We run the national post's parcel and mail centres, and are tendering for floor-mounted six-axis handling robots to move stacked trays between belts and pallets. They replace manual lifting. The control cabinets are a separate lot.

1. Quantity and price: 200 arms a year. We aim at €32,000 per arm, without cabinet.
2. Load: 165 kg beyond the tool flange, gripper and changer included, its centre up to 200 mm in front of the flange and 100 mm to one side.
3. Reach: 2,483 mm from the base axis to the wrist centre. At 1.8 m out, with the tool pointing down, the flange must work from 0.3 to 1.8 m above the floor.
4. Motion: ±150° about the base. Base, shoulder and elbow at 70°/s or more, each wrist axis at 130°/s or more.
5. Repeatability: ±0.5 mm.
6. Tool side: flange to ISO 9409-1-100-6-M8, with the robot half of an automatic changer fitted, and three 8 mm air lines brought to the upper arm.
7. Installation: bolted to concrete. The base, with its sockets, stays within 850 × 1,050 mm. The arm is moved by fork-lift and weighs under 1,600 kg.
8. Cabinet connection: 400 V motor supply, 24 V and signals arrive by one 19-pin power cable and one 37-pin signal cable at the back.
9. Power failure: the arm holds its load and restarts without referencing. Each axis can be released by hand.
10. Safety: ISO 10218-1. If base, shoulder or elbow runs past its range at full speed, it is stopped mechanically, and only small parts are replaced.
11. Service: two shifts in paper dust. Regreasing is done in place, and any one motor comes out without removing another. Bearings and seals have published standard sizes, so that we can tender for spares.

The designer's answer:

## What the load asks of each axis

The payload weighs 165 × 9.81 = 1,619 N. The wrist centre to the flange takes 255 mm, so the load's centre lies up to 455 mm ahead of the wrist centre and 2.94 m from the base axis. Link masses are estimates: lower arm 150 kg, elbow 200 kg, forearm and wrist 130 kg.

With the arm stretched forward, the shoulder carries 4.25 kN m from the payload and 5.3 kN m from the links, about 9.5 kN m. That figure drives the layout.

## Where to put the weight

| Choice | Taken | Rejected, and why |
|---|---|---|
| Shoulder balance | Coil springs in a can behind the shoulder | A counterweight giving the same 6.9 kN m at 0.7 m weighs 1,000 kg and breaks the 1,600 kg limit. A gas spring needs recharging. |
| Elbow drive | Motor and reducer at the elbow | A parallel link takes 71 kg off the elbow, 0.75 kN m or 8% of the shoulder's moment, but adds a bar and its joints. |
| Wrist drive | Three motors behind the elbow, three concentric shafts | Two 10.6 kg motors at the wrist add 220 N m to the elbow, which has none to spare, and put leads along the forearm and across a turning joint. |
| Large bodies | Sand castings | Weldments need many cut pieces, fixtures and stress relief per arm. At 200 a year the patterns pay. |

The links are 310 mm out and 740 mm up to the shoulder, 1,080 mm to the elbow, then 245 mm up and 1,070 mm along to the wrist.

## Springs that relieve the shoulder

A rod pinned to the lower arm, 240 mm from the shoulder, draws a piston against three nested springs. Together they give 66 N/mm: 12.5 kN with the arm upright, 30 kN at 85° forward. There the lever is 230 mm, so they return 30 × 0.23 = 6.9 kN m. Over the whole range the drive is left with an estimated 4.2 kN m at most.

The can turns on two taper roller bearings. The rod's ball end floats 5 mm each way on its pin, so that flexing of the turret doesn't bend the rod.

## Six drives from two motor types

One 5.5 kW motor type serves axes 1 to 3 and one 2.5 kW type axes 4 to 6, which serves the price and the spares stock. Each joint runs on a bought cycloidal reducer, whose own bearings carry it; axis 5 has one bearing more.

| Axis | Needed, N m | Rated / peak, N m | Ratio | Speed |
|---|---|---|---|---|
| 1 | acceleration only | 3,900 / 9,800 | 42 × 110/26 = 178 | 100°/s |
| 2 | 4,200 | 4,400 / 11,000 | 209 | 80°/s |
| 3 | 3,570 | 3,600 / 9,000 | 161 | 110°/s |
| 4 | 800 | 980 / 2,450 | 91 × 51/39 = 119 | 150°/s |
| 5 | 800 | 900 / 2,200 | 119 | 150°/s |
| 6 | 1,619 × 0.1 = 162 | 490 / 1,230 | 79 × 39/36 = 86 | 210°/s |

- **Axis 1:** the motor gives 26 × 178 × 0.85 = 3,930 N m. The stretched arm has some 2,700 kg m², so peak torque reaches full speed in about 0.5 s.
- **Axis 3:** 1,619 N × 1.56 m plus about 1,040 N m of its own weight leaves practically no margin.
- **Backlash:** the spur pair of axis 1 sits before the 42:1 reducer. Its 0.12 mm of play becomes 0.12 / 137.5 / 42 × 2,940 = 0.06 mm at the load.

## A wrist driven from behind

Wheels of 51, 45 and 39 teeth step down toward the motors. Each pinion passes the wheels behind its own by 2 mm or more, so any wrist motor comes out alone. The wrist plugs onto the middle and inner shafts by splines, and bronze guides hold the shaft ends on the axis until they engage.

The fork round axis 5 rests on reducer 5 and, in the far cheek, on a 6911 ball bearing about 150 mm away. That bearing takes an estimated 70% of a tilting moment: at axis 4's peak, 0.7 × 2,450 / 0.15 = 11.4 kN against a static rating of 14 kN. The payload's weight can add 1.6 kN, which leaves little to spare. The 70% must be confirmed from the stiffness of fork and reducer; if it is more, drive 4's peak torque must come down.

## Stopping a runaway arm

Rubber alone is too small for these energies. On axes 2 and 3 a dog strikes a mild steel cup, which folds at about 80 kN and is replaced by one screw. The shoulder cup folds 34 mm and takes 2.7 kJ, against 2.5 to 2.7. The elbow cup folds 22 mm and takes 1.76 kJ, against 1.5 to 1.7. Both need a thicker wall, sized by crushing tests; dogs, pins and lugs must bear the higher force.

Axis 1 has polyurethane buffers for 0.2 kJ. At full speed, about 4 kJ, the steel dog's 30 mm waist bends.

## Bodies and pieces

| Pieces | Material | Process, and what it asks |
|---|---|---|
| Base, turret, lower arm, elbow, forearm, wrist housing, swing body, balancer can and lid | Ductile iron | Sand casting; mostly 12 to 16 mm walls, 3 mm stock on machined faces |
| Spur gears | 16MnCr5 | Hobbed, case-hardened, bores or bearing seats ground |
| Long shafts, pins, tool flange | 42CrMo4 | Turned; fits on shafts and pins ground |
| Piston, wrist cover, neck cartridge, cable and cross sleeves | C45 | Turned |
| Stop cups | S235 | Turned; must fold, so not hardened |
| Flat covers and connector plate | S235, 3 and 4 mm | Laser-cut flat; no bends |
| Springs | Spring steel | Coiled, shot-peened, preset |

The forearm tube, Ø146 with 12 mm walls, has a section modulus of 157 cm³. Some 2.7 kN m at its root gives 17 MPa. In the turret, a second wall 30 mm thick ties the shoulder hub to the deck, so that the cheek's front rim doesn't take axis 1's torque alone.

Motors, reducers, mitre gears, bearings, seals, rod end and tool changer are bought.

## Leads, air and the encoder cell

All leads and air tubes rise through a sleeve of 88 mm bore in axis 1. One conduit feeds motors 1 and 2. Two more loop round the shoulder and elbow on the side away from the motors. None runs along the forearm. The air lines end at couplings on the elbow's front, below the forearm.

A board behind a small cover in the base carries the brake-release circuits and a cell that keeps the encoders' turn counts. The cover comes off with the cable sockets left in place.

## Building and servicing it

1. Anchor the base; fit reducer 1, the turret and motor 1.
2. Add reducer 2, the shoulder stops, the lower arm and motor 2.
3. Add the elbow with reducer 3 and its stops, then motor 3.
4. Build the forearm with its shafts and screw it on.
5. Plug on the bench-built wrist while the shafts turn freely, then fit motors 4 to 6.
6. Close the balancer in a press and hang it with its rod end on the arm's pin.

Each reducer has a grease inlet on one side and an outlet on the other. The arm must be stood upright, as the balancer can lift it when it leans, and slung before motor 2 or 3, with its brake, comes off, and the load set down before a wrist motor does.

## Check against the brief

| Need | Verdict |
|---|---|
| Price | Not costed. Two motor types, sand castings and flat covers serve it. |
| 165 kg, centre 200 mm out | Drive torque of axes 4, 5 and 6 met by calculation. Axis 2 isn't shown: its 5% margin rests on estimated masses. Axis 3 to be tested: no margin at full stretch. Both must first be worked out with the castings' masses; if these are higher, motor and reducer must grow. The reducers' tilting ratings are still to be confirmed. |
| Reach 2,483 mm | Met: 310 + 1,080 × sin 85° + 1,098 = 2,484 mm. With a lower arm of 1,075 mm the links would add up to the reach, but the shoulder stops at 85°, which would leave it 4 mm short. |
| Flange 0.3 to 1.8 m high at 1.8 m | Met; the top limit is about 2.07 m, and at 0.3 m the shoulder leans 50° of its 85°. |
| ±150°; 70 and 130°/s | Met: ±165°; slowest 80 and 150°/s. |
| ±0.5 mm | To be tested. |
| Flange, changer, air | Met: six M8 on a 100 mm circle, changer and three 8 mm lines. The air couplings narrow these to a 4 mm bore; wider ones must be fitted if the gripper needs the flow. |
| Base 850 × 1,050 mm | Met: 748 × 947 mm, with eight M20 floor anchors, whose pull in the concrete has still to be worked out. The base has tapped pads for fork-lift pockets, which are still to be added; until then, moving by fork-lift is missed. Screwed-on pockets must come with the arm, and come off once it is anchored, as they reach past the 850 mm; a carrying pose that can't tip has to be worked out. |
| Under 1,600 kg | Met on the estimate of 1,250 kg; heavy castings could bring it near 1,400. |
| Cabinet connection | Met: 19 and 37 pins at the back. |
| Power failure | Holding met: brake 2 gives 72 × 209 = 15 kN m against 4.2, brake 3 11.6 against 3.6, and brakes 4 and 5 2.9 against 0.8. Restart met while the cell is good. Hand release without power is missed until a battery pack is added, as the buttons need 24 V at the signal socket. The pack must come with each arm, be kept charged beside it and be plugged in there instead of the cabinet's cable. A brake draws 0.9 A at most, so a pack of 2 Ah lifts one for 2 / 0.9 = 2.2 hours. A freed arm can drop or rise, so it must first be slung, and tied down against rising. |
| ISO 10218-1, mechanical stops | Missed on axes 2 and 3 until their cups, which have almost no spare energy, get the thicker wall; axis 1 to be tested. After a full-speed hit on axis 1, dog and buffer are renewed and the turret's second wall is inspected. The standard's stop functions have to be checked with the cabinet. |
| Service | Motor removal and regreasing met. Spares partly missed: bearings and shaft seals are standard sizes, and the wrist's gear cover sits on sealant, as a gasket would have to be cut to size; but some O-rings are made to size, and reducers are replaced whole. Those O-rings must change to catalogue sizes, with new seats only where a slight stretch won't do; whether whole reducers suit the spares tender is a question for the buyer. Life in dust to be tested, and the springs' fatigue life over two shifts worked out. |

One more narrow place: the front shoulder cup is fully folded only 2° before the inner balancer spring goes solid, so the thicker cup mustn't fold further.

## Open points

The model that follows has none of these changes yet.

- **They hold up release:** stop cups, fork-lift pockets, battery pack and O-rings.

design.py (build123d, millimetres) builds the pieces and their assembly, and ends with product, the parts list, where each made piece names the folder of its shop programs. Its other words: bodies: what moves as one, the first standing still; joins: how the copies of a body hold; joints: a tree, each at 0 in the pose drawn; loops: pins that close a linkage; couples: gears, screws, belts and cables; springs: their two ends; cables: drawn only; order: each copy with the way it comes from, and how far; show: about six seconds of the product at work; stands: false if it is held, hung or bolted down; mounted: what a wall, door or bench holds; yearly: how many are made in a year; spec: the ratings, loads, sizes and flows of such a product; drives: what moves each axis; tools: tool points with their payload. Part 1 of 5:

FILE: design.py
"""Six-axis handling robot, 165 kg payload, 2483 mm reach."""

from functools import cache
from math import acos, atan2, cos, degrees, hypot, radians, sin, sqrt, tan
from typing import NamedTuple

from build123d import *


SHOULDER_OUT, SHOULDER_UP = 310, 740
ARM_LENGTH = 1080  # at 85 degrees forward it still gives the full reach
FOREARM_UP, FOREARM_LENGTH = 245, 1070
PAYLOAD = 165  # kg
LEAN, RISE, NOD = 16, 30, 53  # lower arm back, forearm above level, tool down from the forearm
FORWARD, BACKWARD_LEAN, ELBOW_DOWN, ELBOW_UP = 85, 50, 80, 150  # the ranges of axes 2 and 3, from an upright arm with a level forearm

# Shop sizes
STOCK = 3  # on cast faces that are machined
LEAD = 1  # lead-in of seats and spigots
EDGE, FINE_EDGE = 1, 0.5  # chamfers where a hand meets a cut edge: round a casting's machined faces; on sheet, low steps and open holes
SLIP = 0.04  # a pilot's play, off the shaft
WIDE_SLIP = 0.2  # that of reducer 1 and of the stop block in their milled seats, and of the wrist's guide nose
PRESS = 0.03  # the interference of a small pin
DRIVEN = 0.05  # that of a large pin
SHRUNK = 0.07  # that of a sleeve, bush or taper bearing's cup in a casting
TIGHT = 0.012  # that of a ball bearing's rings (k5 and N7, with C3 clearance), and of the wrist's keyed gears
RUN = 0.06  # play between the parts of a bought unit
FLOAT = 0.5  # at the far end of a long shaft, for the tolerances of its length
CORD, CRUSH = 2, 2.8  # an O-ring at the root of a pilot, and the chamfer that squeezes it 18%
PITCH = {3: 0.5, 4: 0.7, 5: 0.8, 6: 1, 8: 1.25, 10: 1.5, 12: 1.75, 16: 2, 20: 2.5}
CLEAR = {3: 3.4, 4: 4.5, 5: 5.5, 6: 6.6, 8: 9, 10: 11, 12: 13.5, 16: 17.5, 20: 24}
TAP_DRILL = {3: 2.5, 4: 3.3, 5: 4.2, 6: 5, 8: 6.8, 10: 8.5, 12: 10.2, 16: 14, 20: 17.5}
HEAD = {3: 5.5, 4: 7, 5: 8.5, 6: 10, 8: 13, 10: 16, 12: 18, 16: 24, 20: 30}  # ISO 4762
SOCKET = {3: 2.5, 4: 3, 5: 4, 6: 5, 8: 6, 10: 8, 12: 10, 16: 14, 20: 17}
DOWELS, DOWEL_FIT = {6: 14, 8: 16, 10: 24}, 0.02  # p6, driven home in one blind hole and shut in by the other: diameter, length
# Each dowel stands beside a pilot, so its head is a diamond with the lands along the circle. It clocks the joint within 0.05,
# and leaves the distance from the pilot free by 0.18 to 0.22 each way
DIAMOND_LANDS, DIAMOND_PLAY, DIAMOND_ANGLE = {6: 1.5, 8: 2, 10: 2}, 0.1, 30
GREASE_WAY = 5  # each reducer is filled on one side and emptied on the other, so that fresh grease passes through it
ZERO_PIN, GAUGE_PIN = 10, 6  # at an axis's zero a pin goes through two holes in line (axes 1 and 2), or a gauge's two pins into holes side by side

# Base
FOOT, FOOT_HIGH, FOOT_PAD, FOOT_RELIEF = 372, 35, 185, 8
BASE_HIGH, BASE_WALL, BASE_ROOF = 246, 16, 22
BASE_PLAN = [(-FOOT, 200), (-285, 200), (-197, 275), (-197, FOOT), (197, FOOT), (197, 275), (290, 200)]
BOX_END, BOX_HIGH = 540, 276
BOX_PLAN = [(262, 215), (385, 215), (410, 235), (BOX_END, 235)]
STEP_FROM, STEP_TO, STEP_WIDE, STEP_HIGH, STEP_THICK = 255, 415, 330, 318, 42
STEP_EDGE = 8
RING_R, RING_HIGH = 270, 278
FORK_PAD_X, FORK_PAD_Z, FORK_PAD_SIZE, FORK_PAD_PITCH = 136, 141, (96, 184), (63, 122)
PANEL_SIZE, PANEL_Z, PANEL_RIM = (340, 200), 140, 22  # connector plate
ANCHORS = [(335, 250), (250, 335)]
RIB_AT, RIB_THICK, RIB_FROM = 120, 14, 130
CLAMP_RIB, CLAMP_RIB_Y = 250, (6, -110)  # it carries the clamps of the conduits and of the leads of motors 1 and 2
SUMP_FLOOR, SUMP_THICK, SUMP_SEAL, SUMP_BORE = 228, 14, (100, 120, 10), 110  # the grease room under reducer 1, and its seal on the cable sleeve
DRAIN, DRAIN_Z, DRAIN_LONG, DRAIN_RIB = 16, 229, 140, (36, 210)  # it leads out through the far front corner; its rib's width and underside
# Axis 1's stop. The buffer takes 0.2 kJ. At full speed and reach, 3.8 kJ, the dog's waist bends 23 degrees under 140 to 190 kN, and dog and buffer
# are renewed. Each tenon then presses its seat in the turret with 155 kN, 220 MPa, and the block's screws, which bear 540 kN, take 250
STOP_X, STOP_SIZE, STOP_SUNK, STOP_CORNER, BUFFER_SIZE = 345, (106, 44, 52), 10, 10, (40, 25)
DOG_X, DOG_REACH, DOG_HIGH, DOG_HEAD = -248, 104, 44, (22, 68)
DOG_WAIST, DOG_BAR, DOG_FOOT = 30, (27, 120), (46, 182, 18)  # the foot is thin, so that it can drop out over reducer 1's screws
TENON_D, TENON_LONG, TENON_PITCH, TENON_PLAY = 42, 18, 136, 0.1
ZERO_1 = (274, -58)

# Turret
TABLE_Z, TABLE_R, TABLE_THICK = 366, 298, 31
DECK_R, DECK_Z = 252, 438
LAND_R, GEAR_ROOM_R, GEAR_ROOM_TOP = 190, 145, 414
MOTOR_1_Y, MOTOR_1_Z, PEDESTAL_R = -170, 565, 78
PINION_ROOM_R, PINION_BEARING_AT = 42, 98  # from the motor's flange
CHEEK_THICK, CHEEK_RIM, WEB_FROM, WEB_TO = 80, 24, 18, 38
HUB_R, HUB_FLANGE_R, HUB_FLANGE_FROM, HUB_FACE, HUB_FLOOR = 176, 203, 88, 130, 48
MOTOR_2_Y, MOTOR_PAD = -75, 186
MOTOR_3_LAND, WRIST_MOTOR_LAND = 158, 124  # machined, under the motors' flanges
TRUNNION_X, TRUNNION_BOSS_R = 325, 88
CHEEK_FEET = (-262, 190)
WINDOW_WIDE, WINDOW_TOP = 150, 600  # the harness leaves axis 1 here
GUSSETS, GUSSET_THICK = [(-186, -100, 640), (-140, -115, 620), (-94, -130, 600)], 16
CHEEK_RIB, CHEEK_RIB_SIZE = [(-370, 655), (-289, 495), (-187, 449)], (12, 10)
LEAD_PAD, LEAD_PAD_SIZE = (-25, 628), (84, 44)  # for the clamp of the leads of motors 1 and 2
ZERO_2, ZERO_LUG = (232, 123), (262, 64)  # radius, angle; reach, width
# The stops of axes 2 and 3. A dog strikes the whole face of a mild steel cup with a polyurethane cap, which folds at 80 kN (120 at the first fold)
STOP_PIN_D, STOP_PIN_SUNK, STOP_HEAD, STOP_FLAT = 44, 70, (60, 45), (14, 5)  # the head's diameter and height; its flat, from the axis and above the socket
CUP_D, CUP_WALL, CUP_FLOOR, CUP_CAP, CUP_UP, CUP_FOLDS = 38, 3, 4, 6, 25, 0.69  # the share of its wall's length by which a cup folds
CUP_LONG, CUP_R, STOP_GAP = {2: 54, 3: 36}, {2: 214, 3: 200}, 1.5  # from the joint's axis; degrees past the range
FRONT_LUG, STOP_LUG, LUG_FROM, BACK_LUG_R = 211, (266, 84), 52, 42
BUTTRESS = [(-198, -169), (-80, -169), (-150, -100)]  # under the front lug, from axis 2
# A second wall behind the cheek ties the hub's flange and the back lug to the deck, so that the front rim doesn't take axis 1's torque alone
FAR_WALL_THICK, FAR_WALL_SUNK, FAR_WALL_FOOT, FAR_WALL_THROAT, FOOT_BLEND = 30, 4, (-194, -90), (466, 16), 10  # below the hub's face; the throat's height and radius

# Lower arm
ARM_NEAR, ARM_FAR, ARM_PARTING, ARM_WALL = 195, 340, 215, 13
ARM_ROOT_R, ARM_HEAD_R = 186, 146
ARM_FRONT, ARM_BACK = (-184, 520), (134, 600)
ARM_FLANGE = 222  # floor of the screw pockets
ARM_POCKETS, ARM_BOSSES = (152, 124), (152, 128)
ARM_PORTS, PORT_D, COVER_D, PAD_HIGH = [(-12, 310), (-14, 800)], 100, 146, 4
CRANK, CRANK_R = 240, 46
DOG_END, HEAD_DOG_END, MARK_END, CRANK_BOSS_R = 136, 150, 178, 40
ARM_DOG, HEAD_DOG = (224, 98, 62, 66), (202, 227, 52, 48)  # radius and angle about axes 2 and 3, length, width
BACK_DOG = 46  # the flat under the crank's boss meets the back stop

BALANCER_Y, CAN_R, CAN_WALL, CAN_BACK, CAN_FRONT, CAN_MOUTH_R = 270, 149, 12, -398, 254, 131
CAN_PAD_R, CAN_PAD = 80, 158
WAIST_R, WAIST, WAIST_BLEND = 144, (-200, 205), 24  # the can is slimmer between its back third and its mouth
LID_THICK, GUIDE_R, GUIDE_END = 18, 38, 90
ROD_D, BUSH_D, BUSH_LONG, BUSH_FLANGE, EYE_REACH, EYE_WIDE = 40, 50, 40, (60, 5), 85, 28
WIPER = (ROD_D, 62, 7)  # in the lid, before the front bush
# Under the pull the turret's cheek turns the can, by up to 3 mm at the pin. The rod end's ball turns on the pin and floats along it as it does,
# so that the rod follows with under 0.4 kN of side force
EYE_FLOAT = 5  # each way
PISTON_AT, PISTON_R, PISTON_RIM = -349, 126, 12  # the outer spring's seat
PISTON_HUB, PISTON_HUB_R, PISTON_THICK, NUT_ROOM_R = 48, 52, 36, 40
# Outside, wire, active coils, free length. They lie 5 mm apart, and are under 5.2 mean diameters long, so that none buckles.
# They work at 720 MPa at most, and are of 54SiCr6, shot-peened and preset, with ground ends
SPRINGS = {"Outer spring": (254, 24, 10, 840), "Middle spring": (196, 19, 12.75, 840), "Inner spring": (148, 16, 15, 685)}
SPRING_STEP, SPRING_PLAY = 6, 1  # each is centred on a step at both ends, and the next stands on that step

# Elbow
ELBOW_R, ELBOW_NEAR, ELBOW_FACE, ELBOW_FLOOR, MOTOR_3_Y = 185, 35, 125, 57, 15
ELBOW_SIDE, ELBOW_WALL = -130, 14
BOX_FRONT, BOX_BACK, BOX_SEAT = -200, -40, -205
GEAR_ROOM, SCREW_ROOM = (-171, -66), (20, 8)  # a recess in its back wall for the head of wheel 6's screw
GEARBOX_HALF, GEARBOX_FAR = 140, 145
CHIN = [(BOX_FRONT, 150), (-218, -35), (-97, -160), (-97, 150)]
CHIN_CREASE = (-136, -128)
HATCH_AT, HATCH_SIZE, HATCH_PITCH = (-148, 48), (98, 150), (76, 118)
CHIN_PLATE_AT, CHIN_PLATE_SIZE, CHIN_PLATE_PITCH = (19, 31), (190, 126), (166, 106)
ELBOW_STOP_FACE, ELBOW_LUG_R = 146, 38

# Forearm, along axis 4 from the elbow
FOREARM_FROM, FOREARM_TO = -BOX_SEAT, 768
FLANGE_R, FLANGE_THICK, SPIGOT_R, SPIGOT_FROM = 130, 30, 65, 166
TUBE_R, TUBE_WALL, BELL_R = 73, 12, 107
POSTS, POST_D, POST_TOP, POST_BLEND = (385, 585), 24, 96, 7
BULKHEAD, BULKHEAD_R, LIP_SEAL = (716, 734), 42, (75, 100, 10)  # they close reducer 4's grease room

# Wrist, from the wrist centre
NECK_R, NECK_FLANGE_R, NECK_FROM, NECK_FLANGE_TO = 62, 90, -235, -195
NECK_FLAT, NECK_PAD, NECK_PAD_AT = 56, (44, 40, 8), -127  # axis 5's buffers
HEAD_R, DRUM_R, HEAD_NEAR, HEAD_FAR, HEAD_ROOM_R = 95, 77, -64, 60, 62
FORK_GAP, FORK_R, FORK_BORE_R, FORK_NEAR, FORK_RING = 66, 111, 97, -86, -119
FAR_CHEEK_R, FORK_FAR = 78, 107
BRIDGE_FROM, NOSE_R, NOSE_END = 96, 83, 190
CROSS_AT, CROSS_FLOOR, CROSS_POCKET_R, NOSE_ROOM_R = 132, 80, 42, 30
FORK_SEAT, FORK_LIP, FORK_BOSS_R = 67, 3, 46  # the far cheek's bearing stops on a lip, in a low boss between the cheeks
COVER_THICK, COVER_RIM, COVER_CROWN_R = 17, 13, 94
TOOL_R, TOOL_THICK, CHANGER_LONG = 62.5, 20, 58

# Gears and shafts
TURRET_MODULE, TURRET_TEETH, TURRET_GEAR_Z, TURRET_GEAR_WIDE = 2.5, (26, 110), 382, 25
MODULE, BACKLASH, FACE = 2, 0.06, 16  # each gear's share of the backlash; the flanks are hobbed and not ground after hardening
SHIM = 0.5  # behind each mitre gear, picked at assembly to set its mesh
SPLINES, SPLINE_PLAY = {5: (1, 35), 6: (0.8, 19)}, 0.03  # module, teeth: the wrist plugs onto the middle and the inner shaft
# The wrist is plugged on in steps: its nose enters reducer 4 at 31 mm from home, the middle spline at 23, the inner one at 13, the dowel at 6
GUIDE_NOSE, SOCKET_DEEP, SPLINE_LEAD = 34, {5: 24, 6: 14}, {5: 2.5, 6: 2}
GUIDES, GUIDE_PLAY = {5: (52, 12), 6: (28, 14)}, 0.3  # outside, length: until then bushes in the tubes round them hold both shafts' ends on the axis
WHEEL_TEETH, PINION_TEETH = {4: 51, 5: 45, 6: 39}, {4: 39, 5: 45, 6: 36}  # stepped, so that each pinion passes the wheels behind its own by 2 mm
CROSS_TEETH = 33
MOTOR_ANGLE = {4: -139, 5: -41, 6: 76}  # round axis 4, from the top toward +y
GEAR_AT = {4: 128, 5: 98, 6: 76}
WHEEL_SPAN = {4: (128, 175), 5: (96, 132), 6: (76, 100)}  # each ends on the inner ring of its shaft's back bearing
BACK_BEARING = {4: "6012", 5: "6808", 6: "6804"}
CIRCLIPS = {4: (97, 90.2, 2.5), 5: (53.5, 48.9, 1.5), 6: (33.2, 28.6, 1.5)}  # behind its outer ring: groove, bore, thickness
CIRCLIP_PLAY = 0.1
SHAFT = {4: (62, 60, 50), 5: (42, 40, 26), 6: (23, 20, 0)}  # body, journals, bore
BIG_MITRE, SMALL_MITRE = (36, 12, 40, 32, 62, 47), (24, 9, 15, 17, 32, 22)  # teeth, face, bore, front, shoulder, hub
SLEEVE_D, SLEEVE_FROM, CARTRIDGE_D, CARTRIDGE_PILOT, PILOT_LONG = 55, 32, 80, 96, 3.5
NECK_GROOVE, NECK_WAY_R = (-221, -215), 43  # reducer 4's grease leaves through the cartridge's collar and the neck's flange
CABLE_SLEEVE = (100, 88, 210)  # outside, bore, lower end
KEYS = {15: (5, 5, 3), 20: (6, 6, 3.5), 22: (8, 7, 4), 35: (10, 8, 5), 40: (8, 5, 3), 60: (8, 5, 3)}  # DIN 6885, on the two tubes its low form: wide, high, sunk
SET_SCREW = 6  # ISO 4026, as long as it is thick
BEARINGS = {"6002": (15, 32, 9), "6804": (20, 32, 7), "6808": (40, 52, 7), "6008": (40, 68, 15), "6911": (55, 80, 13), "6011": (55, 90, 18), "6012": (60, 95, 18), "32016": (80, 125, 29)}
CORNERS = {"6002": 0.3, "6804": 0.3, "6808": 0.3, "6008": 1, "6911": 1, "6011": 1.1, "6012": 1.1, "32016": 1.5}
RINGS = {"Shim 15": (15, 22, SHIM), "Shim 20": (20, 28, SHIM), "Shim 40": (40, 50, SHIM), "Support ring 55": (55, 68, 3), "Support ring 60": (60, 75, 3)}  # DIN 988

CONDUIT_D, HOSE_D, CONDUIT_SIDE, CLAMP_UP = 34.5, 26, 19.5, 30  # corrugated conduit NW 29, bore 28.5; the pair lies so far from its clamp's middle
CLAMP_SIZES = {"Conduit clamp": (CONDUIT_D, (-CONDUIT_SIDE, CONDUIT_SIDE), 96), "Lead clamp": (CONDUIT_D, (0,), 58), "Hose clamp": (HOSE_D, (0,), 50)}  # eye, its places, pitch of the screws
SHEET = 3


class Motor(NamedTuple):
    """An AC servo motor with brake and absolute encoder; flange face at z = 0, shaft toward +z."""
    square: float
    plate: float
    pilot: float
    circle: float
    screw: int
    shaft: float
    shaft_end: float
    body: float
    brake: float
    long: float
    cap: float
    socket: float  # of the power plug


LARGE = Motor(180, 18, 114.3, 200, 12, 35, 79, 195, 275, 310, 100, 223)
SMALL = Motor(130, 12, 110, 145, 8, 22, 55, 165, 225, 255, 84, 133)
SHAFT_SHOULDER = 7
PLUG_SIZE = {"power": 40, "brake": 18, "encoder": 18}


def ring(radius, count, start=0):
    return [(radius * cos(radians(start + 360 * k / count)), radius * sin(radians(start + 360 * k / count))) for k in range(count)]


def around(radius, angles):
    return [(radius * cos(radians(a)), radius * sin(radians(a))) for a in angles]


def grid(wide, high, at=(0, 0)):
    return [(at[0] + i * wide / 2, at[1] + k * high / 2) for i in (-1, 1) for k in (-1, 1)]


def posts(radius, count, step, start):
    """Three groups of screws, one on each post of a reducer's carrier."""
    return around(radius, [start + 120 * g + step * (k - (count - 1) / 2) for g in range(3) for k in range(count)])


class Reducer(NamedTuple):
    """A two-stage cycloidal reducer; the case's mounting face at z = 0, the output toward +z. Radii and heights."""
    flange: tuple
    spigot: tuple
    body: tuple
    carrier: tuple
    pilot: tuple  # on the output face: a spigot, or with a negative height a recess
    bore: float
    case_screws: tuple  # size, places, length
    output_screws: tuple
    dowel: tuple  # diameter, place on the carrier; the case's lies on its screws' circle, on +x
    ratio: float


TURRET_BOLTS = around(168, (40, 53, 66, 79, 99, 109, 194, 226, 312, 325, 338, 351))
REDUCER = {
    1: Reducer((242, 38), (205, 36), (218, 82), (186, TABLE_Z - RING_HIGH), (148, 6), 66, (12, ring(230, 24, 7.5), 60), (16, TURRET_BOLTS, 90), (10, around(168, [150])), 42),
    2: Reducer((187, 28), (160, 75), (162, 44), (146, 50), (60, 6), 26, (12, ring(174, 18, 10), 50), (16, posts(112, 5, 18, 90), 70), (10, [(0, 84)]), 209),
    3: Reducer((168, 24), (142, 62), (143, 39), (124, 45), (50, 6), 26, (12, ring(155, 16, 11.25), 45), (16, posts(88, 4, 22, 90), 80), (10, [(0, 66)]), 161),
    4: Reducer((106, 38), (84, 20), (89, 60), (84, 67), (CARTRIDGE_PILOT / 2, -6), 38, (8, ring(97, 16, 11.25), 55), (8, ring(77, 16, 11.25), 55), (6, [(77, 0)]), 91),
    5: Reducer((HEAD_R, 18), (80, 17), (79, 46), (70, HEAD_NEAR - FORK_RING), (25, 6), 18, (8, ring(87.5, 16, 11.25), 30), (8, posts(56, 5, 18, 60) + posts(40, 2, 28, 60), 25), (6, [(50, 0)]), 119),
    6: Reducer((83, 20), (66, 24), (68, 38), (62, 45), (20, 6), 14, (6, ring(75.5, 12, 15), 35), (8, around(50, [at + way * 12 for at in range(60, 360, 60) for way in (-1, 1)]), 25), (6, [(-40, 0)]), 79),
}
SEAT_DEEP = 25  # a spigot is a pilot this far, and smaller beyond
PILOT_ROOM = 10  # the recess for a carrier's pilot, where the grease gathers before its outlet


def facing(side, at=0, centre=(0, 0)):
    """A face that looks along that side. Its x and y are y and z on an X face (z turned over on -X), x and z on a Y face (z turned over on +Y), x and y on a Z face (y turned over on -Z)."""
    u, v = centre
    origin = {"X": (at, u, v), "Y": (u, at, v), "Z": (u, v, at)}[side[1]]
    way = [(1 if side[0] == "+" else -1) * (side[1] == axis) for axis in "XYZ"]
    return Plane(origin, (0, 1, 0) if side[1] == "X" else (1, 0, 0), way)


def over(points):
    """The same places, seen from the opposite face."""
    return [(x, -y) for x, y in points]


class Holes(NamedTuple):
    """Holes that go into a face: "drill", "tap", "ream" or "seat" (a bore with a lead-in)."""
    face: Plane
    points: list
    d: float
    depth: float
    kind: str = "drill"
    through: bool = False
    sink: tuple = ()  # counterbore: diameter, depth
    lead: float = LEAD
    mouth: float = 0  # depth of the countersink on a hole that stays open

    def places(self):
        return [self.face.location * Pos(x, y, -self.sink[1] if self.sink else 0) for x, y in self.points]


def clearance(face, points, size, depth, sink=()):
    return Holes(face, points, CLEAR[size], depth, "drill", True, sink)


def tapped(face, points, size, depth, through=False, mouth=0):
    return Holes(face, points, size, depth, "tap", through, mouth=mouth)


def seat(face, d, depth, points=((0, 0),), lead=LEAD):
    return Holes(face, points, d, depth, "seat", lead=lead)


def dowel(face, d, points):
    return Holes(face, points, d, DOWELS[d] / 2 + 1, "ream")


def case_dowel(face, axis):
    r = REDUCER[axis]
    return dowel(face, r.dowel[0], [(hypot(*r.case_screws[1][0]), 0)])


def carrier_dowel(face, axis):
    """In the face that lies on a reducer's carrier."""
    d, points = REDUCER[axis].dowel
    return dowel(face, d, over(points))


def gauge(face):
    return Holes(face, CENTRE, GAUGE_PIN, GAUGE_PIN, "ream")


def port(name, face, long, d=TAP_DRILL[8], deep=10):
    """A drilled way for grease, tapped at its mouth."""
    return {f"{name} way": Holes(face, CENTRE, d, long, "drill", True), name: tapped(face, CENTRE, 8, deep)}


def radial(angle, radius, z):
    """A face that looks outward from the z axis."""
    return Plane(Rot(0, 0, angle) * facing("+X", radius, (0, z)).location)


def clamp_screws(name):
    return [(way * CLAMP_SIZES[name][2] / 2, 0) for way in (-1, 1)]


CENTRE = [(0, 0)]
UP = (Align.CENTER, Align.CENTER, Align.MIN)


def chamfered(profile):
    """A profile (r, z) in which a third size cuts that corner off."""
    points = []
    for before, corner, after in zip(profile[-1:] + profile[:-1], profile, profile[1:] + profile[:1]):
        if len(corner) == 2:
            points.append(corner)
            continue
        for other in (before, after):
            share = corner[2] / hypot(other[0] - corner[0], other[1] - corner[1])
            points.append((corner[0] + (other[0] - corner[0]) * share, corner[1] + (other[1] - corner[1]) * share))
    return points


def outline(points, radius=0):
    """A polygon, rounded by radius or by a corner's own third size."""
    area = sum(a[0] * b[1] - b[0] * a[1] for a, b in zip(points, points[1:] + points[:1]))
    points = points if area > 0 else points[::-1]
    with BuildSketch() as sketch:
        Polygon(*[p[:2] for p in points], align=None)
        for p in points:
            if size := (p[2] if len(p) > 2 else radius):
                fillet(sketch.vertices().sort_by_distance((p[0], p[1], 0))[0], size)
    return sketch.sketch


def disc(radius, points=CENTRE):
    with BuildSketch() as sketch:
        with Locations(*points):
            Circle(radius)
    return sketch.sketch


def panel(wide, high, radius=0, points=CENTRE, turn=0):
    with BuildSketch() as sketch:
        with Locations(*points):
            RectangleRounded(wide, high, radius, rotation=turn) if radius else Rectangle(wide, high, rotation=turn)
    return sketch.sketch


def slot(long, wide, at=(0, 0), turn=0):
    with BuildSketch() as sketch:
        with Locations(at):
            SlotOverall(long, wide, rotation=turn)
    return sketch.sketch


def hexagon(flats):
    with BuildSketch() as sketch:
        RegularPolygon(flats / 2, 6, major_radius=False)
    return sketch.sketch


def boss(face, sketch, high, draft=0, mode=Mode.ADD):
    """Extrudes a sketch from a face, outward or with a negative height inward."""
    extrude(face * sketch, abs(high), dir=face.z_dir * (1 if high > 0 else -1), taper=draft, mode=mode)


def pocket(face, sketch, deep, draft=0):
    boss(face, sketch, -deep, draft, Mode.SUBTRACT)


def spin(profile, face=Plane.XY, mode=Mode.ADD):
    """Revolves a profile (r, z) about a face's normal; a third size rounds that corner."""
    revolve(Plane(face.origin, face.x_dir, -face.y_dir) * outline(profile), Axis(face.origin, face.z_dir), mode=mode)


def turn(profile, face=Plane.XY, mode=Mode.ADD):
    """As spin; a third size chamfers that corner."""
    spin(chamfered(profile), face, mode)


def hole_form(h):
    r = h.d / 2
    if h.kind == "seat":
        side = [(r + h.lead, 0), (r, -h.lead), (r, -h.depth), (0, -h.depth)]
    elif h.through:
        side = [(r, 0), (r, -h.depth), (0, -h.depth)]
    elif h.kind == "tap":
        core, floor = TAP_DRILL[h.d] / 2, -h.depth - 2 * PITCH[h.d]
        side = [(r, 0), (r, -h.depth), (core, -h.depth), (core, floor), (0, floor - 0.6 * core)]
    else:
        side = [(r, 0), (r, -h.depth), (0, -h.depth - 0.6 * r)]
    if h.mouth:
        side = [(r + h.mouth, 0), (r, -h.mouth), *side[1:]]
    if h.sink:
        side = [(h.sink[0] / 2, 0), (h.sink[0] / 2, -h.sink[1]), (r, -h.sink[1]), *side[1:]]
    with BuildPart() as form:
        spin([(0, 0), *side])
    return form.part


def drill(*sets):
    for h in sets:
        form = hole_form(h)
        with Locations(*[h.face.location * Pos(x, y) for x, y in h.points]):
            add(form, mode=Mode.SUBTRACT)


def core_out(h, stock):
    """The cored holes that blind seats are bored from, so that their bosses freeze with the walls round them."""
    pocket(h.face.offset(stock), disc(h.d / 2 - STOCK, h.points), h.depth - STOCK + stock)


def threads(*sets):
    """The tapped holes, as a piece's list of threads."""
    return [{"male": False, "d": h.d, "pitch": PITCH[h.d], "from": tuple(p.position), "to": tuple((p * Pos(0, 0, -h.depth)).position)} for h in sets if h.kind == "tap" for p in h.places()]


def rim(part, axis, at):
    """The outer edges of the flat faces that lie at that height along an axis."""
    return [e for f in part.faces().filter_by(axis).filter_by_position(axis, at - 0.01, at + 0.01) for e in f.outer_wire().edges()]


def break_edges(part, *faces, size=EDGE):
    """Chamfers the outline of each of those machined faces."""
    for face in faces:
        chamfer(outline_on(part, face).edges(), size)


def outline_on(part, face):
    """The outline of a piece's flat face that lies in that plane, round its origin."""
    level = [f for f in part.faces().filter_by(face) if abs(face.to_local_coords(f.center()).Z) < 0.01]
    return max((f for f in level if Face(f.outer_wire()).is_inside(face.origin)), key=lambda f: Face(f.outer_wire()).area).outer_wire()


def both_sides(half):
    return half + [(x, -y, *corner) for x, y, *corner in half[::-1]]


def stop_spot(axis, end, way, half):
    """A stop pin's place about its axis, and where its cup looks. At the range's end the dog, of that half width, lies at that angle
    and comes on that way; it stands square on the cup at half the stroke."""
    stroke = CUP_FOLDS * (CUP_LONG[axis] - CUP_FLOOR)
    middle = end + way * (STOP_GAP + degrees(stroke / 2 / CUP_R[axis]))
    aside = way * (half - stroke / 2 + CUP_CAP + CUP_LONG[axis] + STOP_FLAT[0])
    return around(hypot(CUP_R[axis], aside), [middle + degrees(atan2(aside, CUP_R[axis]))])[0], middle - way * 90


STOPS = {2: [stop_spot(2, ARM_DOG[1] + FORWARD, 1, ARM_DOG[3] / 2), stop_spot(2, -BACKWARD_LEAN, -1, BACK_DOG)],
         3: [stop_spot(3, HEAD_DOG[1] - ELBOW_DOWN, -1, HEAD_DOG[3] / 2), stop_spot(3, HEAD_DOG[1] + ELBOW_UP, 1, HEAD_DOG[3] / 2)]}
STOP_SPOTS = {axis: over([at for at, _ in stops]) for axis, stops in STOPS.items()}


# Frames of the links
ARM = Pos(-SHOULDER_OUT, 0, SHOULDER_UP) * Rot(0, LEAN, 0)
ELBOW = ARM * Pos(0, 0, ARM_LENGTH) * Rot(0, RISE - LEAN, 0)
AXIS_4 = Pos(0, 0, FOREARM_UP) * Rot(0, -90, 0)
FOREARM = ELBOW * AXIS_4
WRIST = FOREARM * Pos(0, 0, FOREARM_LENGTH)
SWING = WRIST * Rot(0, -NOD, 0)
TOOL = SWING * Pos(0, 0, NOSE_END + REDUCER[6].carrier[1])
SHOULDER, TRUNNION = (-SHOULDER_OUT, SHOULDER_UP), (TRUNNION_X, SHOULDER_UP)
ROD_PIN = (ARM * Pos(CRANK, BALANCER_Y, 0)).position
ROD_OUT = hypot(TRUNNION_X - ROD_PIN.X, SHOULDER_UP - ROD_PIN.Z)
BALANCER = Pos(TRUNNION_X, BALANCER_Y, SHOULDER_UP) * Rot(0, degrees(atan2(ROD_PIN.X - TRUNNION_X, ROD_PIN.Z - SHOULDER_UP)), 0)
COVER_SCREWS = ring((PORT_D + COVER_D) / 4, 4, 45)


def motor_screws(motor):
    return ring(motor.circle / 2, 4, 45)


# ---------------------------------------------------------------- base

RING_FACE, STEP_FACE, PANEL_FACE = facing("+Z", RING_HIGH), facing("+Z", STEP_HIGH, (STOP_X, 0)), facing("+X", BOX_END + 2, (0, PANEL_Z))
PANEL_SCREWS = [(x, k * (PANEL_SIZE[1] - PANEL_RIM) / 2) for x in (-(PANEL_SIZE[0] - PANEL_RIM) / 2, 0, (PANEL_SIZE[0] - PANEL_RIM) / 2) for k in (-1, 1)]
STOP_SCREWS, STOP_FLOOR = [(-28, 0), (28, 0)], STEP_FACE.offset(-STOP_SUNK)
FOOT_FACES = [facing("-Z", 0, centre) for centre in grid(2 * FOOT - FOOT_PAD, 2 * FOOT - FOOT_PAD)]
FORK_PADS = [facing(side, way * (FOOT + 2), (0, FORK_PAD_Z)) for side, way in (("-Y", -1), ("+Y", 1))]
BASE_CLAMPS = {name: facing("-Z", RIB_FROM, (CLAMP_RIB, y)).location * Rot(0, 0, -90) for name, y in zip(("Conduit clamp", "Lead clamp"), CLAMP_RIB_Y)}
SUMP_FACE, CORNER = facing("+Z", SUMP_FLOOR), [Vector(*p, DRAIN_Z) for p in BASE_PLAN[1:3]]
DRAIN_FACE = Plane((CORNER[0] + CORNER[1]) / 2, CORNER[0] - CORNER[1], (CORNER[0] - CORNER[1]).cross(Vector(0, 0, 1))).offset(-3.5)
BASE_HOLES = {
    "anchors": clearance(facing("+Z", FOOT_HIGH), [p for x, y in ANCHORS for p in grid(2 * x, 2 * y)], 20, FOOT_HIGH, (36, 2)),
    "seat": seat(RING_FACE, 2 * REDUCER[1].spigot[0], SEAT_DEEP + 2),
    "seal": seat(SUMP_FACE, *SUMP_SEAL[1:]),
    "drain way": Holes(DRAIN_FACE, CENTRE, TAP_DRILL[DRAIN], DRAIN_LONG),
    "drain": tapped(DRAIN_FACE, CENTRE, DRAIN, 18, mouth=FINE_EDGE),
    "reducer": tapped(RING_FACE, REDUCER[1].case_screws[1], 12, 26),
    "dowel": case_dowel(RING_FACE, 1),
    "zero": Holes(facing("+Z", STEP_HIGH), [ZERO_1], ZERO_PIN, 16, "ream"),
    "locating": Holes(facing("-Z"), [(way * ANCHORS[0][0], way * ANCHORS[0][0]) for way in (-1, 1)], 16, 20, "ream"),  # for two pins in the floor plate
    "stop": tapped(STOP_FLOOR, STOP_SCREWS, 20, STEP_THICK - STOP_SUNK, True),
    "panel": tapped(PANEL_FACE, PANEL_SCREWS, 6, 11),
    "earth": tapped(facing("+X", CLAMP_RIB + RIB_THICK / 2, (100, RIB_FROM + 25)), CENTRE, 6, RIB_THICK, True),
    **{name: tapped(Plane(place), clamp_screws(name), 6, 12) for name, place in BASE_CLAMPS.items()},
    **{f"fork {k}": tapped(face, [p for way in (-1, 1) for p in grid(*FORK_PAD_PITCH, (way * FORK_PAD_X, 0))], 12, 24, True, FINE_EDGE) for k, face in enumerate(FORK_PADS)},
}


def base_room(below=0):
    """The hollow under the roof, with its ribs, and the closed grease room under reducer 1."""
    floor, roof = facing("+Z", -below), BASE_HIGH - BASE_ROOF
    with BuildSketch() as plan:
        add(outline(both_sides(BASE_PLAN[:-1] + [(285, 205), *BOX_PLAN[1:]])))
        offset(amount=-BASE_WALL - 2, kind=Kind.INTERSECTION)
        fillet(plan.vertices(), 14)
    with BuildPart() as room:
        boss(floor, plan.sketch, roof + below)
        fillet(rim(room, Axis.Z, roof), 8)
        for long, wide in ((200, 380), (100, 424)):
            boss(facing("+Z", roof - 20), panel(long, wide, 20, [(BOX_END - 22 - long / 2, 0)]), BOX_HIGH - roof + 2)
        boss(facing("+Z", roof - 20), panel(STOP_SIZE[0], STEP_WIDE - 40, 14, [(STOP_X, 0)]), STEP_HIGH - STEP_THICK - roof + 20)
        with BuildSketch() as ribs:
            with Locations((0, RIB_AT), (0, -RIB_AT)):
                Rectangle(FOOT * 2, RIB_THICK, align=(Align.MAX, Align.CENTER))
            with Locations((RIB_AT - 50, 0), (50 - RIB_AT, 0), (CLAMP_RIB, 0)):
                Rectangle(RIB_THICK, FOOT * 2)
            add(disc(10, [(CLAMP_RIB, y + u) for name, y in zip(BASE_CLAMPS, CLAMP_RIB_Y) for u, _ in clamp_screws(name)]))
            Circle(REDUCER[1].spigot[0] + 12, mode=Mode.SUBTRACT)
        boss(facing("+Z", RIB_FROM), ribs.sketch, BASE_HIGH, mode=Mode.SUBTRACT)
        bore, under = REDUCER[1].spigot[0], SUMP_FLOOR - SUMP_THICK
        spin([(0, under), (bore + SUMP_THICK, under, 6), (bore + SUMP_THICK, BASE_HIGH), (0, BASE_HIGH)], mode=Mode.SUBTRACT)
        pocket(DRAIN_FACE, panel(DRAIN_RIB[0], 2 * (DRAIN_Z - DRAIN_RIB[1]), 8), DRAIN_LONG + 12)
        spin([(0, under), (SUMP_BORE / 2, under), (SUMP_BORE / 2, SUMP_FLOOR), (bore - STOCK, SUMP_FLOOR, 5), (bore - STOCK, RING_HIGH + STOCK), (0, RING_HIGH + STOCK)])
        boss(PANEL_FACE, panel(PANEL_SIZE[0] - 2 * PANEL_RIM, PANEL_SIZE[1] - 2 * PANEL_RIM, 15), -40)
    return room.part


def step_plan(inset):
    return panel(STEP_TO - STEP_FROM - 2 * inset, STEP_WIDE - 2 * inset, 18 - inset, [((STEP_FROM + STEP_TO) / 2, 0)])


def base_block(plan, high, edge, low=FOOT_RELIEF):
    with BuildPart() as block:
        boss(facing("+Z", low), plan, high - low, 1)
        fillet(rim(block, Axis.Z, high), edge)
    return block.part


def foot_pad(stock):
    with BuildPart() as pad:
        boss(Plane.XY, panel(FOOT_PAD, FOOT_PAD, 16), FOOT_RELIEF + stock, 2)
    return pad.part


def base_body(stock=0):
    with BuildPart() as body:
        add(base_block(panel(2 * FOOT, 2 * FOOT, 16), FOOT_HIGH, 4))
        add(base_block(outline(both_sides(BASE_PLAN), 16), BASE_HIGH, 8))
        add(base_block(outline(both_sides(BOX_PLAN), 16), BOX_HIGH, 8))
        add(base_block(step_plan(0), STEP_HIGH - 1, STEP_EDGE, BASE_HIGH - 10))
        boss(facing("+Z", STEP_HIGH - 2), step_plan(STEP_EDGE + 2), 2 + stock, 2)
        spin([(0, BASE_HIGH - 5), (RING_R + 10, BASE_HIGH - 5), (RING_R + 10, BASE_HIGH), (RING_R, BASE_HIGH, 8), (RING_R - 1, RING_HIGH - 4), (RING_R - 5, RING_HIGH - 2), (REDUCER[1].flange[0] + 3, RING_HIGH - 2), (REDUCER[1].flange[0] + 2, RING_HIGH + stock), (0, RING_HIGH + stock)])
        boss(facing("+Z", BASE_HIGH - 5), panel(50, 260, 8, [(STEP_FROM - 10, 0)]), RING_HIGH - BASE_HIGH, 1)  # fills the wedge between ring and step
        for face in FOOT_FACES:
            add(face.offset(-FOOT_RELIEF).location * foot_pad(stock))
        for face in FORK_PADS:
            boss(face, panel(*FORK_PAD_SIZE, 10, [(-FORK_PAD_X, 0), (FORK_PAD_X, 0)]), -12)
        boss(PANEL_FACE, panel(*PANEL_SIZE, 12), -12)
    return body.part


def make_base():
    with BuildPart() as base:
        add(base_body())
        break_edges(base, STEP_FACE, *FOOT_FACES)
        add(base_room(), mode=Mode.SUBTRACT)
        pocket(STEP_FACE, panel(*STOP_SIZE[:2], STOP_CORNER), STOP_SUNK)
        drill(*BASE_HOLES.values())
    return base.part


STOP_HOLES = {"screws": clearance(facing("+Z", STOP_SIZE[2]), STOP_SCREWS, 20, STOP_SIZE[2], (33, 21)),
              **{side: tapped(facing(side, way * (STOP_SIZE[1] - WIDE_SLIP) / 2, (0, STOP_SIZE[2] - 18)), CENTRE, 8, 14) for side, way in (("-Y", -1), ("+Y", 1))}}
DOG_SCREWS, TENONS = [(-9, way * 32) for way in (-1, 1)], [(0, way * TENON_PITCH / 2) for way in (-1, 1)]
DOG_HOLES = {"screws": clearance(facing("-Z"), DOG_SCREWS, 12, DOG_HIGH, (20, 17))}


def make_stop_block():
    with BuildPart() as block:
        boss(Plane.XY, panel(STOP_SIZE[0] - WIDE_SLIP, STOP_SIZE[1] - WIDE_SLIP, STOP_CORNER), STOP_SIZE[2])
        drill(*STOP_HOLES.values())
    return block.part


def dog_plan(long, wide, corner):
    """The head and the waist, and across them the bar or the foot."""
    head, root = DOG_HEAD[0] - DOG_REACH, -DOG_FOOT[0] / 2
    return outline(both_sides([(-DOG_REACH, DOG_HEAD[1] / 2, 8), (head, DOG_HEAD[1] / 2, 16), (head + 18, DOG_WAIST / 2, 12), (root, DOG_WAIST / 2, 11), (root, wide / 2, corner), (root + long, wide / 2, corner)]))


def dog_bar():
    return dog_plan(*DOG_BAR, 6)


def dog_foot():
    return dog_plan(*DOG_FOOT[:2], DOG_FOOT[0] / 2 - 1)


def make_stop_dog():
    top = facing("+Z", DOG_HIGH)
    with BuildPart() as dog:
        boss(Plane.XY, dog_bar(), DOG_HIGH - DOG_FOOT[2])
        boss(top, dog_foot(), -DOG_FOOT[2])
        boss(top, disc((TENON_D - TENON_PLAY) / 2, TENONS), TENON_LONG)
        drill(*DOG_HOLES.values())
    return dog.part


INLETS = {"Power inlet": ((-95, 35), 58), "Signal inlet": ((-95, -38), 44)}
PIN_CIRCLES = {"Power inlet": 2, "Signal inlet": 3}  # of 6, 12 and 18 pins round the middle one
# The service cover carries the brake buttons, and the board with its cell, fuse and plugs; it comes off alone, and the inlets stay where they are.
SERVICE_AT, SERVICE_SIZE, SERVICE_RIM = (64, 0), (182, 160), 12
SERVICE_SCREWS = grid(140, SERVICE_SIZE[1] - SERVICE_RIM)
BUTTONS = [(27 * (k - 2.5), 58) for k in range(6)]
BOARD_AT, BOARD_SIZE, BOARD_THICK, BOARD_OFF = (0, -15), (150, 96), 1.6, 12
BOARD_PLUGS = {"cabinet": (-66, 0), "buttons": (-10, -39), "brakes": (66, 0), "encoders": (40, 39)}
CELL_AT, CELL_PEGS = (-22, 37), [(23.2, -6), (-23.2, 6)]  # the AA holder and its two pegs
BOARD_SCREWS = grid(BOARD_SIZE[0] - 12, BOARD_SIZE[1] - 12)
EARTH_AT, AIR_INLETS = (-42, -60), [(-40, 27 * k - 30) for k in range(3)]
PANEL_HOLES = [(PANEL_SCREWS, CLEAR[6]), ([EARTH_AT], CLEAR[6]), (AIR_INLETS, 8.4), *[([at], d + 0.4) for at, d in INLETS.values()]]
PANEL_TAPS = tapped(facing("+Z", SHEET, SERVICE_AT), SERVICE_SCREWS, 5, SHEET, True)
SERVICE_HOLES = [(SERVICE_SCREWS, CLEAR[5]), (BUTTONS, 7.2), ([(BOARD_AT[0] + x, BOARD_AT[1] + y) for x, y in BOARD_SCREWS], CLEAR[4])]


def plate(sketch, thick, holes):
    with BuildPart() as sheet:
        boss(Plane.XY, sketch, thick)
        for points, d in holes:
            boss(Plane.XY, disc(d / 2, points), thick, mode=Mode.SUBTRACT)
    return sheet.part


def service_window():
    return panel(*[size - 2 * SERVICE_RIM for size in SERVICE_SIZE], 4, [SERVICE_AT])


def panel_outline():
    return panel(*PANEL_SIZE, 12)


def panel_rims(part, at):
    """The plate's outline and its window, on the side at that height."""
    side = part.faces().filter_by(Axis.Z).filter_by_position(Axis.Z, at - 0.01, at + 0.01)[0]
    return side.outer_wire(), side.inner_wires().sort_by(SortBy.LENGTH)[-1]


def make_connector_plate():
    with BuildPart() as sheet:
        add(plate(panel_outline(), SHEET, PANEL_HOLES))
        boss(Plane.XY, service_window(), SHEET, mode=Mode.SUBTRACT)
        chamfer([e for at in (0, SHEET) for wire in panel_rims(sheet, at) for e in wire.edges()], FINE_EDGE)
        drill(PANEL_TAPS)
    return sheet.part


def make_service_cover():
    return plate(panel(*SERVICE_SIZE, 8), SHEET, SERVICE_HOLES)


def make_backup_board():
    return plate(panel(*BOARD_SIZE), BOARD_THICK, [(BOARD_SCREWS, 4.3), ([(CELL_AT[0] + x, CELL_AT[1] + y) for x, y in CELL_PEGS], 2.6)])


RATING_SIZE, RATING_Z = (124, 84), 142


def make_rating_plate():
    return plate(panel(*RATING_SIZE, 5), 1, [])


# ---------------------------------------------------------------- turret

LAND_FACE, DECK_FACE, PEDESTAL_FACE = facing("-Z", TABLE_Z), facing("+Z", DECK_Z), facing("+Z", MOTOR_1_Z, (0, MOTOR_1_Y))
HUB_SEAT, MOTOR_2_FACE = facing("+Y", HUB_FACE, SHOULDER), facing("-Y", MOTOR_2_Y, SHOULDER)
BOSS_NEAR, BOSS_FAR = facing("-Y", -4, TRUNNION), facing("+Y", CHEEK_THICK + 2, TRUNNION)
CAP_SCREWS = ring(75, 6, 90)
TURRET_CLAMP, LEAD_CLAMP = Pos(0, 188, DECK_Z) * Rot(0, 0, 90), facing("-Y", 0, LEAD_PAD).location
DOG_FACE, PINION_SEAT = facing("-Z", TABLE_Z, (DOG_X, 0)), PEDESTAL_FACE.offset(-PINION_BEARING_AT)
TURRET_HOLES = {
    "pilot": seat(LAND_FACE, 2 * REDUCER[1].pilot[0], 8, lead=CRUSH),
    "sleeve": seat(facing("-Z", GEAR_ROOM_TOP), CABLE_SLEEVE[0], DECK_Z - GEAR_ROOM_TOP),
    "carrier": clearance(DECK_FACE, TURRET_BOLTS, 16, DECK_Z - TABLE_Z, (26, 7)),
    "carrier dowel": carrier_dowel(LAND_FACE, 1),
    "dog": tapped(DOG_FACE, DOG_SCREWS, 12, 21),
    "tenons": seat(DOG_FACE, TENON_D, TENON_LONG + 1, TENONS),
    "zero 1": Holes(LAND_FACE, over([ZERO_1]), ZERO_PIN, TABLE_THICK, "ream", True),
    "pinion bearing": seat(PINION_SEAT, BEARINGS["6011"][1], BEARINGS["6011"][2] + 2),  # H7: the ring floats, as the motor holds the pinion
    "motor 1 pilot": seat(PEDESTAL_FACE, LARGE.pilot, 10, lead=CRUSH),
    "motor 1": tapped(PEDESTAL_FACE, motor_screws(LARGE), 12, 20, True),
    "reducer seat": seat(HUB_SEAT, 2 * REDUCER[2].spigot[0], SEAT_DEEP + 2),
    "reducer": tapped(HUB_SEAT, REDUCER[2].case_screws[1], 12, 26),
    "case dowel": case_dowel(HUB_SEAT, 2),
    "motor 2 pilot": seat(MOTOR_2_FACE, LARGE.pilot, 10, lead=CRUSH),
    "motor 2": tapped(MOTOR_2_FACE, motor_screws(LARGE), 12, 26),
    "near bearing": seat(BOSS_NEAR, BEARINGS["32016"][1] - SHRUNK, BEARINGS["32016"][2] + 4),
    "far bearing": seat(BOSS_FAR, BEARINGS["32016"][1] - SHRUNK, BEARINGS["32016"][2]),
    "cap": tapped(BOSS_NEAR, CAP_SCREWS, 8, 16),
    "stop pins": seat(HUB_SEAT, STOP_PIN_D, STOP_PIN_SUNK, STOP_SPOTS[2]),
    "zero 2": Holes(HUB_SEAT, over(around(ZERO_2[0], ZERO_2[1:])), ZERO_PIN, HUB_FACE - HUB_FLANGE_FROM, "ream", True),
    "hub grease": tapped(facing("-Y", WEB_FROM, SHOULDER), [(0, 128), (0, -128)], 8, HUB_FLOOR - WEB_FROM, True),
    "pedestal grease": tapped(facing("-Y", MOTOR_1_Y - PEDESTAL_R, (0, PINION_SEAT.origin.Z + 6)), CENTRE, 8, 26, True),
    "deck grease": tapped(DECK_FACE, [(-60, 110)], 8, DECK_Z - GEAR_ROOM_TOP - 3, True),
    "fixture": Holes(facing("-Y", WEB_FROM), [(90, 740), (160, 680), (150, 780), (210, 740)], 6.8, WEB_TO - WEB_FROM, "drill", True),  # they hold it on the mill
    "clamp": tapped(Plane(TURRET_CLAMP), clamp_screws("Conduit clamp"), 6, 12),
    "lead clamp": tapped(Plane(LEAD_CLAMP), clamp_screws("Lead clamp"), 6, 12),
}


def tangent(point, centre, radius, side):
    """Where a line from a point touches a circle."""
    angle = atan2(point[1] - centre[1], point[0] - centre[0]) + side * acos(radius / hypot(point[0] - centre[0], point[1] - centre[1]))
    return centre[0] + radius * cos(angle), centre[1] + radius * sin(angle)


def cheek_outline(inset):
    """The cheek: from the deck up to the shoulder's hub and back to the trunnion's boss."""
    low = TABLE_Z + TABLE_THICK
    front, back, neck = (CHEEK_FEET[0], low), (CHEEK_FEET[1] - 40, low), (-SHOULDER_OUT + 120, SHOULDER_UP + 112)
    on_hub, under_boss, over_boss = tangent(front, SHOULDER, HUB_R, -1), tangent(back, TRUNNION, TRUNNION_BOSS_R, 1), tangent(neck, TRUNNION, TRUNNION_BOSS_R, -1)
    with BuildSketch() as cheek:
        add(outline([front, back, under_boss, over_boss, neck, on_hub]))
        add(disc(HUB_R, [SHOULDER]))
        add(disc(TRUNNION_BOSS_R, [TRUNNION]))
        if inset:
            offset(amount=-inset)
            add(panel(1000, 100, 0, [(0, DECK_Z - 50)]), mode=Mode.SUBTRACT)
            add(disc(TRUNNION_BOSS_R, [TRUNNION]), mode=Mode.SUBTRACT)
        add(panel(WINDOW_WIDE + 2 * inset * 0.7, 2 * (WINDOW_TOP - low + inset * 0.7), 50 + inset * 0.7, [(0, low)]), mode=Mode.SUBTRACT)
    return cheek.sketch


def cheek_rib():
    with BuildSketch() as rib:
        SlotArc(Edge.make_three_point_arc(*CHEEK_RIB), CHEEK_RIB_SIZE[0])
    return rib.sketch

def turret_cheek():
    with BuildPart() as cheek:
        boss(facing("-Y", 0), cheek_outline(0), -CHEEK_THICK)
        fillet([e for e in rim(cheek, Axis.Y, 0) if e.center().Z > DECK_Z], 5)
        pocket(facing("-Y", 0), cheek_outline(CHEEK_RIM), WEB_FROM)
        boss(facing("-Y", WEB_TO), cheek_outline(CHEEK_RIM), -CHEEK_THICK, mode=Mode.SUBTRACT)
        boss(facing("-Y", WEB_FROM), cheek_rib(), CHEEK_RIB_SIZE[1])
        boss(facing("-Y", WEB_FROM), panel(*LEAD_PAD_SIZE, 6, [LEAD_PAD]), WEB_FROM)
    return cheek.part


def lug(radius, wide, angle):
    """From a hub out to that radius."""
    return panel(100, wide, 10, around(radius - 50, [angle]), angle)


def pin_lug(at, radius):
    """From a hub out to a stop pin, and round it."""
    share = 1 - radius / hypot(*at)
    return slot(4 * radius, 2 * radius, (share * at[0], share * at[1]), degrees(atan2(at[1], at[0])))


def far_wall():
    """From the deck up into the hub, with a round throat under the back lug."""
    (toe, heel), (high, radius), under_lug = FAR_WALL_FOOT, FAR_WALL_THROAT, SHOULDER[0] + STOP_SPOTS[2][1][0]
    return outline([SHOULDER, (under_lug, high), (toe, high, radius), (toe, DECK_Z), (heel, DECK_Z), (SHOULDER[0] + HUB_R + 10, SHOULDER_UP)])


def turret_casting(stock=0):
    top, land = TABLE_Z + TABLE_THICK, TABLE_Z - stock
    with BuildPart() as turret:
        spin([(0, land), (LAND_R, land), (LAND_R + 3, top + 6, 8), (DECK_R - 24, top + 6, 8), (DECK_R - 20, land), (TABLE_R - 1, land), (TABLE_R, top, 5), (DECK_R + 1, top, 5), (DECK_R, DECK_Z, 6), (0, DECK_Z)])
        boss(facing("-Y", HUB_FACE - FAR_WALL_SUNK), far_wall(), FAR_WALL_THICK)
        fillet(turret.edges().filter_by(GeomType.LINE).filter_by_position(Axis.Z, DECK_Z, DECK_Z).filter_by_position(Axis.Y, CHEEK_THICK, HUB_FACE), FOOT_BLEND)
        add(turret_cheek())
        spin([(0, WEB_FROM), (HUB_R - 4, WEB_FROM), (HUB_R - 4, CHEEK_THICK - 14), (HUB_R + 6, CHEEK_THICK - 6), (HUB_R + 6, HUB_FLANGE_FROM, 4), (HUB_FLANGE_R, HUB_FLANGE_FROM, 5), (HUB_FLANGE_R, HUB_FACE + stock), (0, HUB_FACE + stock)], facing("+Y", 0, SHOULDER))
        for sizes, angle, start in ((ZERO_LUG, ZERO_2[1], HUB_FLANGE_FROM), (STOP_LUG, FRONT_LUG, LUG_FROM)):
            boss(facing("-Y", start, SHOULDER), lug(*sizes, angle), start - HUB_FACE - stock)
        boss(HUB_SEAT.offset(stock), pin_lug(STOP_SPOTS[2][1], BACK_LUG_R), WEB_TO - HUB_FACE - stock)
        boss(facing("-Y", LUG_FROM, SHOULDER), outline(BUTTRESS), LUG_FROM - HUB_FACE + 4)
        boss(facing("-Y", WEB_FROM, SHOULDER), panel(MOTOR_PAD, MOTOR_PAD, 16), WEB_FROM - MOTOR_2_Y + stock)
        boss(BOSS_NEAR.offset(stock), disc(TRUNNION_BOSS_R - 2), -(CHEEK_THICK + 6 + 2 * stock))
        for x, toe, high in GUSSETS:
            boss(facing("+X", x - GUSSET_THICK / 2), outline([(WEB_FROM + 2, DECK_Z - 5), (toe - 6, DECK_Z - 5), (toe, DECK_Z + 12, 10), (WEB_FROM + 2, high)]), GUSSET_THICK)
        boss(facing("+Z", TABLE_Z, (0, -(LAND_R + DECK_R - 20) / 2)), panel(2 * PINION_ROOM_R + 32, 70), TABLE_THICK + 10)  # closes the groove round the pinion's room
        for x, y in TENONS:  # ribs across the groove back the seats of the dog's tenons
            boss(facing("+Z", TABLE_Z + STOCK, (DOG_X + x + 50, y)), panel(70, 24), TABLE_THICK + 10)
        boss(facing("+Z", top, (0, MOTOR_1_Y)), disc(PEDESTAL_R), MOTOR_1_Z - top - 20)
        boss(PEDESTAL_FACE.offset(stock), panel(MOTOR_PAD, MOTOR_PAD, 16), -20 - stock)
        # cored rooms
        spin([(0, land), (GEAR_ROOM_R, land), (GEAR_ROOM_R, GEAR_ROOM_TOP + 3, 4), (64, GEAR_ROOM_TOP + 3), (64, GEAR_ROOM_TOP - stock), (CABLE_SLEEVE[0] / 2 - STOCK, GEAR_ROOM_TOP - stock), (CABLE_SLEEVE[0] / 2 - STOCK, DECK_Z), (0, DECK_Z)], mode=Mode.SUBTRACT)
        motor_core = LARGE.pilot / 2 - STOCK
        spin([(0, TURRET_GEAR_Z - 5), (PINION_ROOM_R, TURRET_GEAR_Z - 5, 3), (PINION_ROOM_R, PINION_SEAT.origin.Z), (motor_core, PINION_SEAT.origin.Z, 3), (motor_core, MOTOR_1_Z + stock), (0, MOTOR_1_Z + stock)], facing("+Z", 0, (0, MOTOR_1_Y)), Mode.SUBTRACT)
        hub_core = REDUCER[2].spigot[0] - STOCK
        spin([(0, MOTOR_2_Y - stock), (motor_core, MOTOR_2_Y - stock), (motor_core, MOTOR_2_Y + 42), (74, MOTOR_2_Y + 56), (74, HUB_FLOOR, 6), (hub_core, HUB_FLOOR, 5), (hub_core, HUB_FACE + stock), (0, HUB_FACE + stock)], facing("+Y", 0, SHOULDER), Mode.SUBTRACT)
        pocket(BOSS_NEAR.offset(stock), disc(BEARINGS["32016"][1] / 2 - 4), CHEEK_THICK + 6 + 2 * stock)
        core_out(TURRET_HOLES["stop pins"], stock)
    return turret.part


def make_turret():
    with BuildPart() as turret:
        add(turret_casting())
        break_edges(turret, LAND_FACE, PEDESTAL_FACE, HUB_SEAT, BOSS_FAR, MOTOR_2_FACE, BOSS_NEAR)
        drill(*TURRET_HOLES.values())
    return turret.part


def sleeve_profile():
    outer, bore, low = CABLE_SLEEVE[0] / 2, CABLE_SLEEVE[1] / 2, CABLE_SLEEVE[2] - GEAR_ROOM_TOP
    return [(bore, low, 2), (outer, low, 2.5), (outer, -4), (outer + 3, -4), (outer + 3, 0), (outer + SHRUNK / 2, 0), (outer + SHRUNK / 2, DECK_Z - GEAR_ROOM_TOP + 6, LEAD), (bore, DECK_Z - GEAR_ROOM_TOP + 6, 2)]


def turned(profile, *holes):
    with BuildPart() as piece:
        turn(profile)
        drill(*holes)
    return piece.part


def make_cable_sleeve():
    return turned(sleeve_profile())


STOP_SHANK_R = (STOP_PIN_D + DRIVEN) / 2
STOP_PIN_PROFILE = [(0, 1 - STOP_PIN_SUNK), (STOP_SHANK_R, 1 - STOP_PIN_SUNK, LEAD), (STOP_SHANK_R, 0), (STOP_HEAD[0] / 2, 0), (STOP_HEAD[0] / 2, STOP_HEAD[1], LEAD), (0, STOP_HEAD[1])]
CUP_FACE = facing("+X", STOP_FLAT[0], (0, CUP_UP))
STOP_PIN_HOLES = {"cup": tapped(CUP_FACE, CENTRE, 8, 14), "puller": tapped(facing("+Z", STOP_HEAD[1]), [(-16, 0)], 10, 16)}


def make_stop_pin():  # its flat sets it square to the dog as it is pressed in
    with BuildPart() as pin:
        turn(STOP_PIN_PROFILE)
        boss(CUP_FACE, panel(STOP_HEAD[0], 2 * (CUP_UP - STOP_FLAT[1]) + 2, 0, [(0, 1)]), STOP_HEAD[0] / 2, mode=Mode.SUBTRACT)
        drill(*STOP_PIN_HOLES.values())
    return pin.part


def cup_profile(axis):
    """The chamfers at its mouth start the first fold."""
    outer, inner = CUP_D / 2, CUP_D / 2 - CUP_WALL
    return [(CLEAR[8] / 2, 0), (outer, 0, 0.5), (outer, CUP_LONG[axis], LEAD), (inner, CUP_LONG[axis], 0.5), (inner, CUP_FLOOR), (CLEAR[8] / 2, CUP_FLOOR)]


def make_shoulder_cup():
    return turned(cup_profile(2))


def make_elbow_cup():
    return turned(cup_profile(3))


# ---------------------------------------------------------------- lower arm

ROOT_FACE, HEAD_FACE = facing("-Y", HUB_FACE + REDUCER[2].carrier[1]), facing("-Y", ELBOW_FACE + REDUCER[3].carrier[1], (0, ARM_LENGTH))
CRANK_NEAR, CRANK_FAR = facing("-Y", ARM_NEAR - 3, (CRANK, 0)), facing("+Y", BALANCER_Y - EYE_WIDE / 2 - EYE_FLOAT, (CRANK, 0))
PORT_FACES = [facing("+Y", ARM_FAR + PAD_HIGH, at) for at in ARM_PORTS]
ARM_CLAMPS = [facing("+Y", ARM_FAR, at).location for at in ((-98, 440), (-92, 670))]
MARK_FACE, CRANK_BOSS = facing("-Y", MARK_END), facing("-Y", DOG_END, (CRANK, 0))
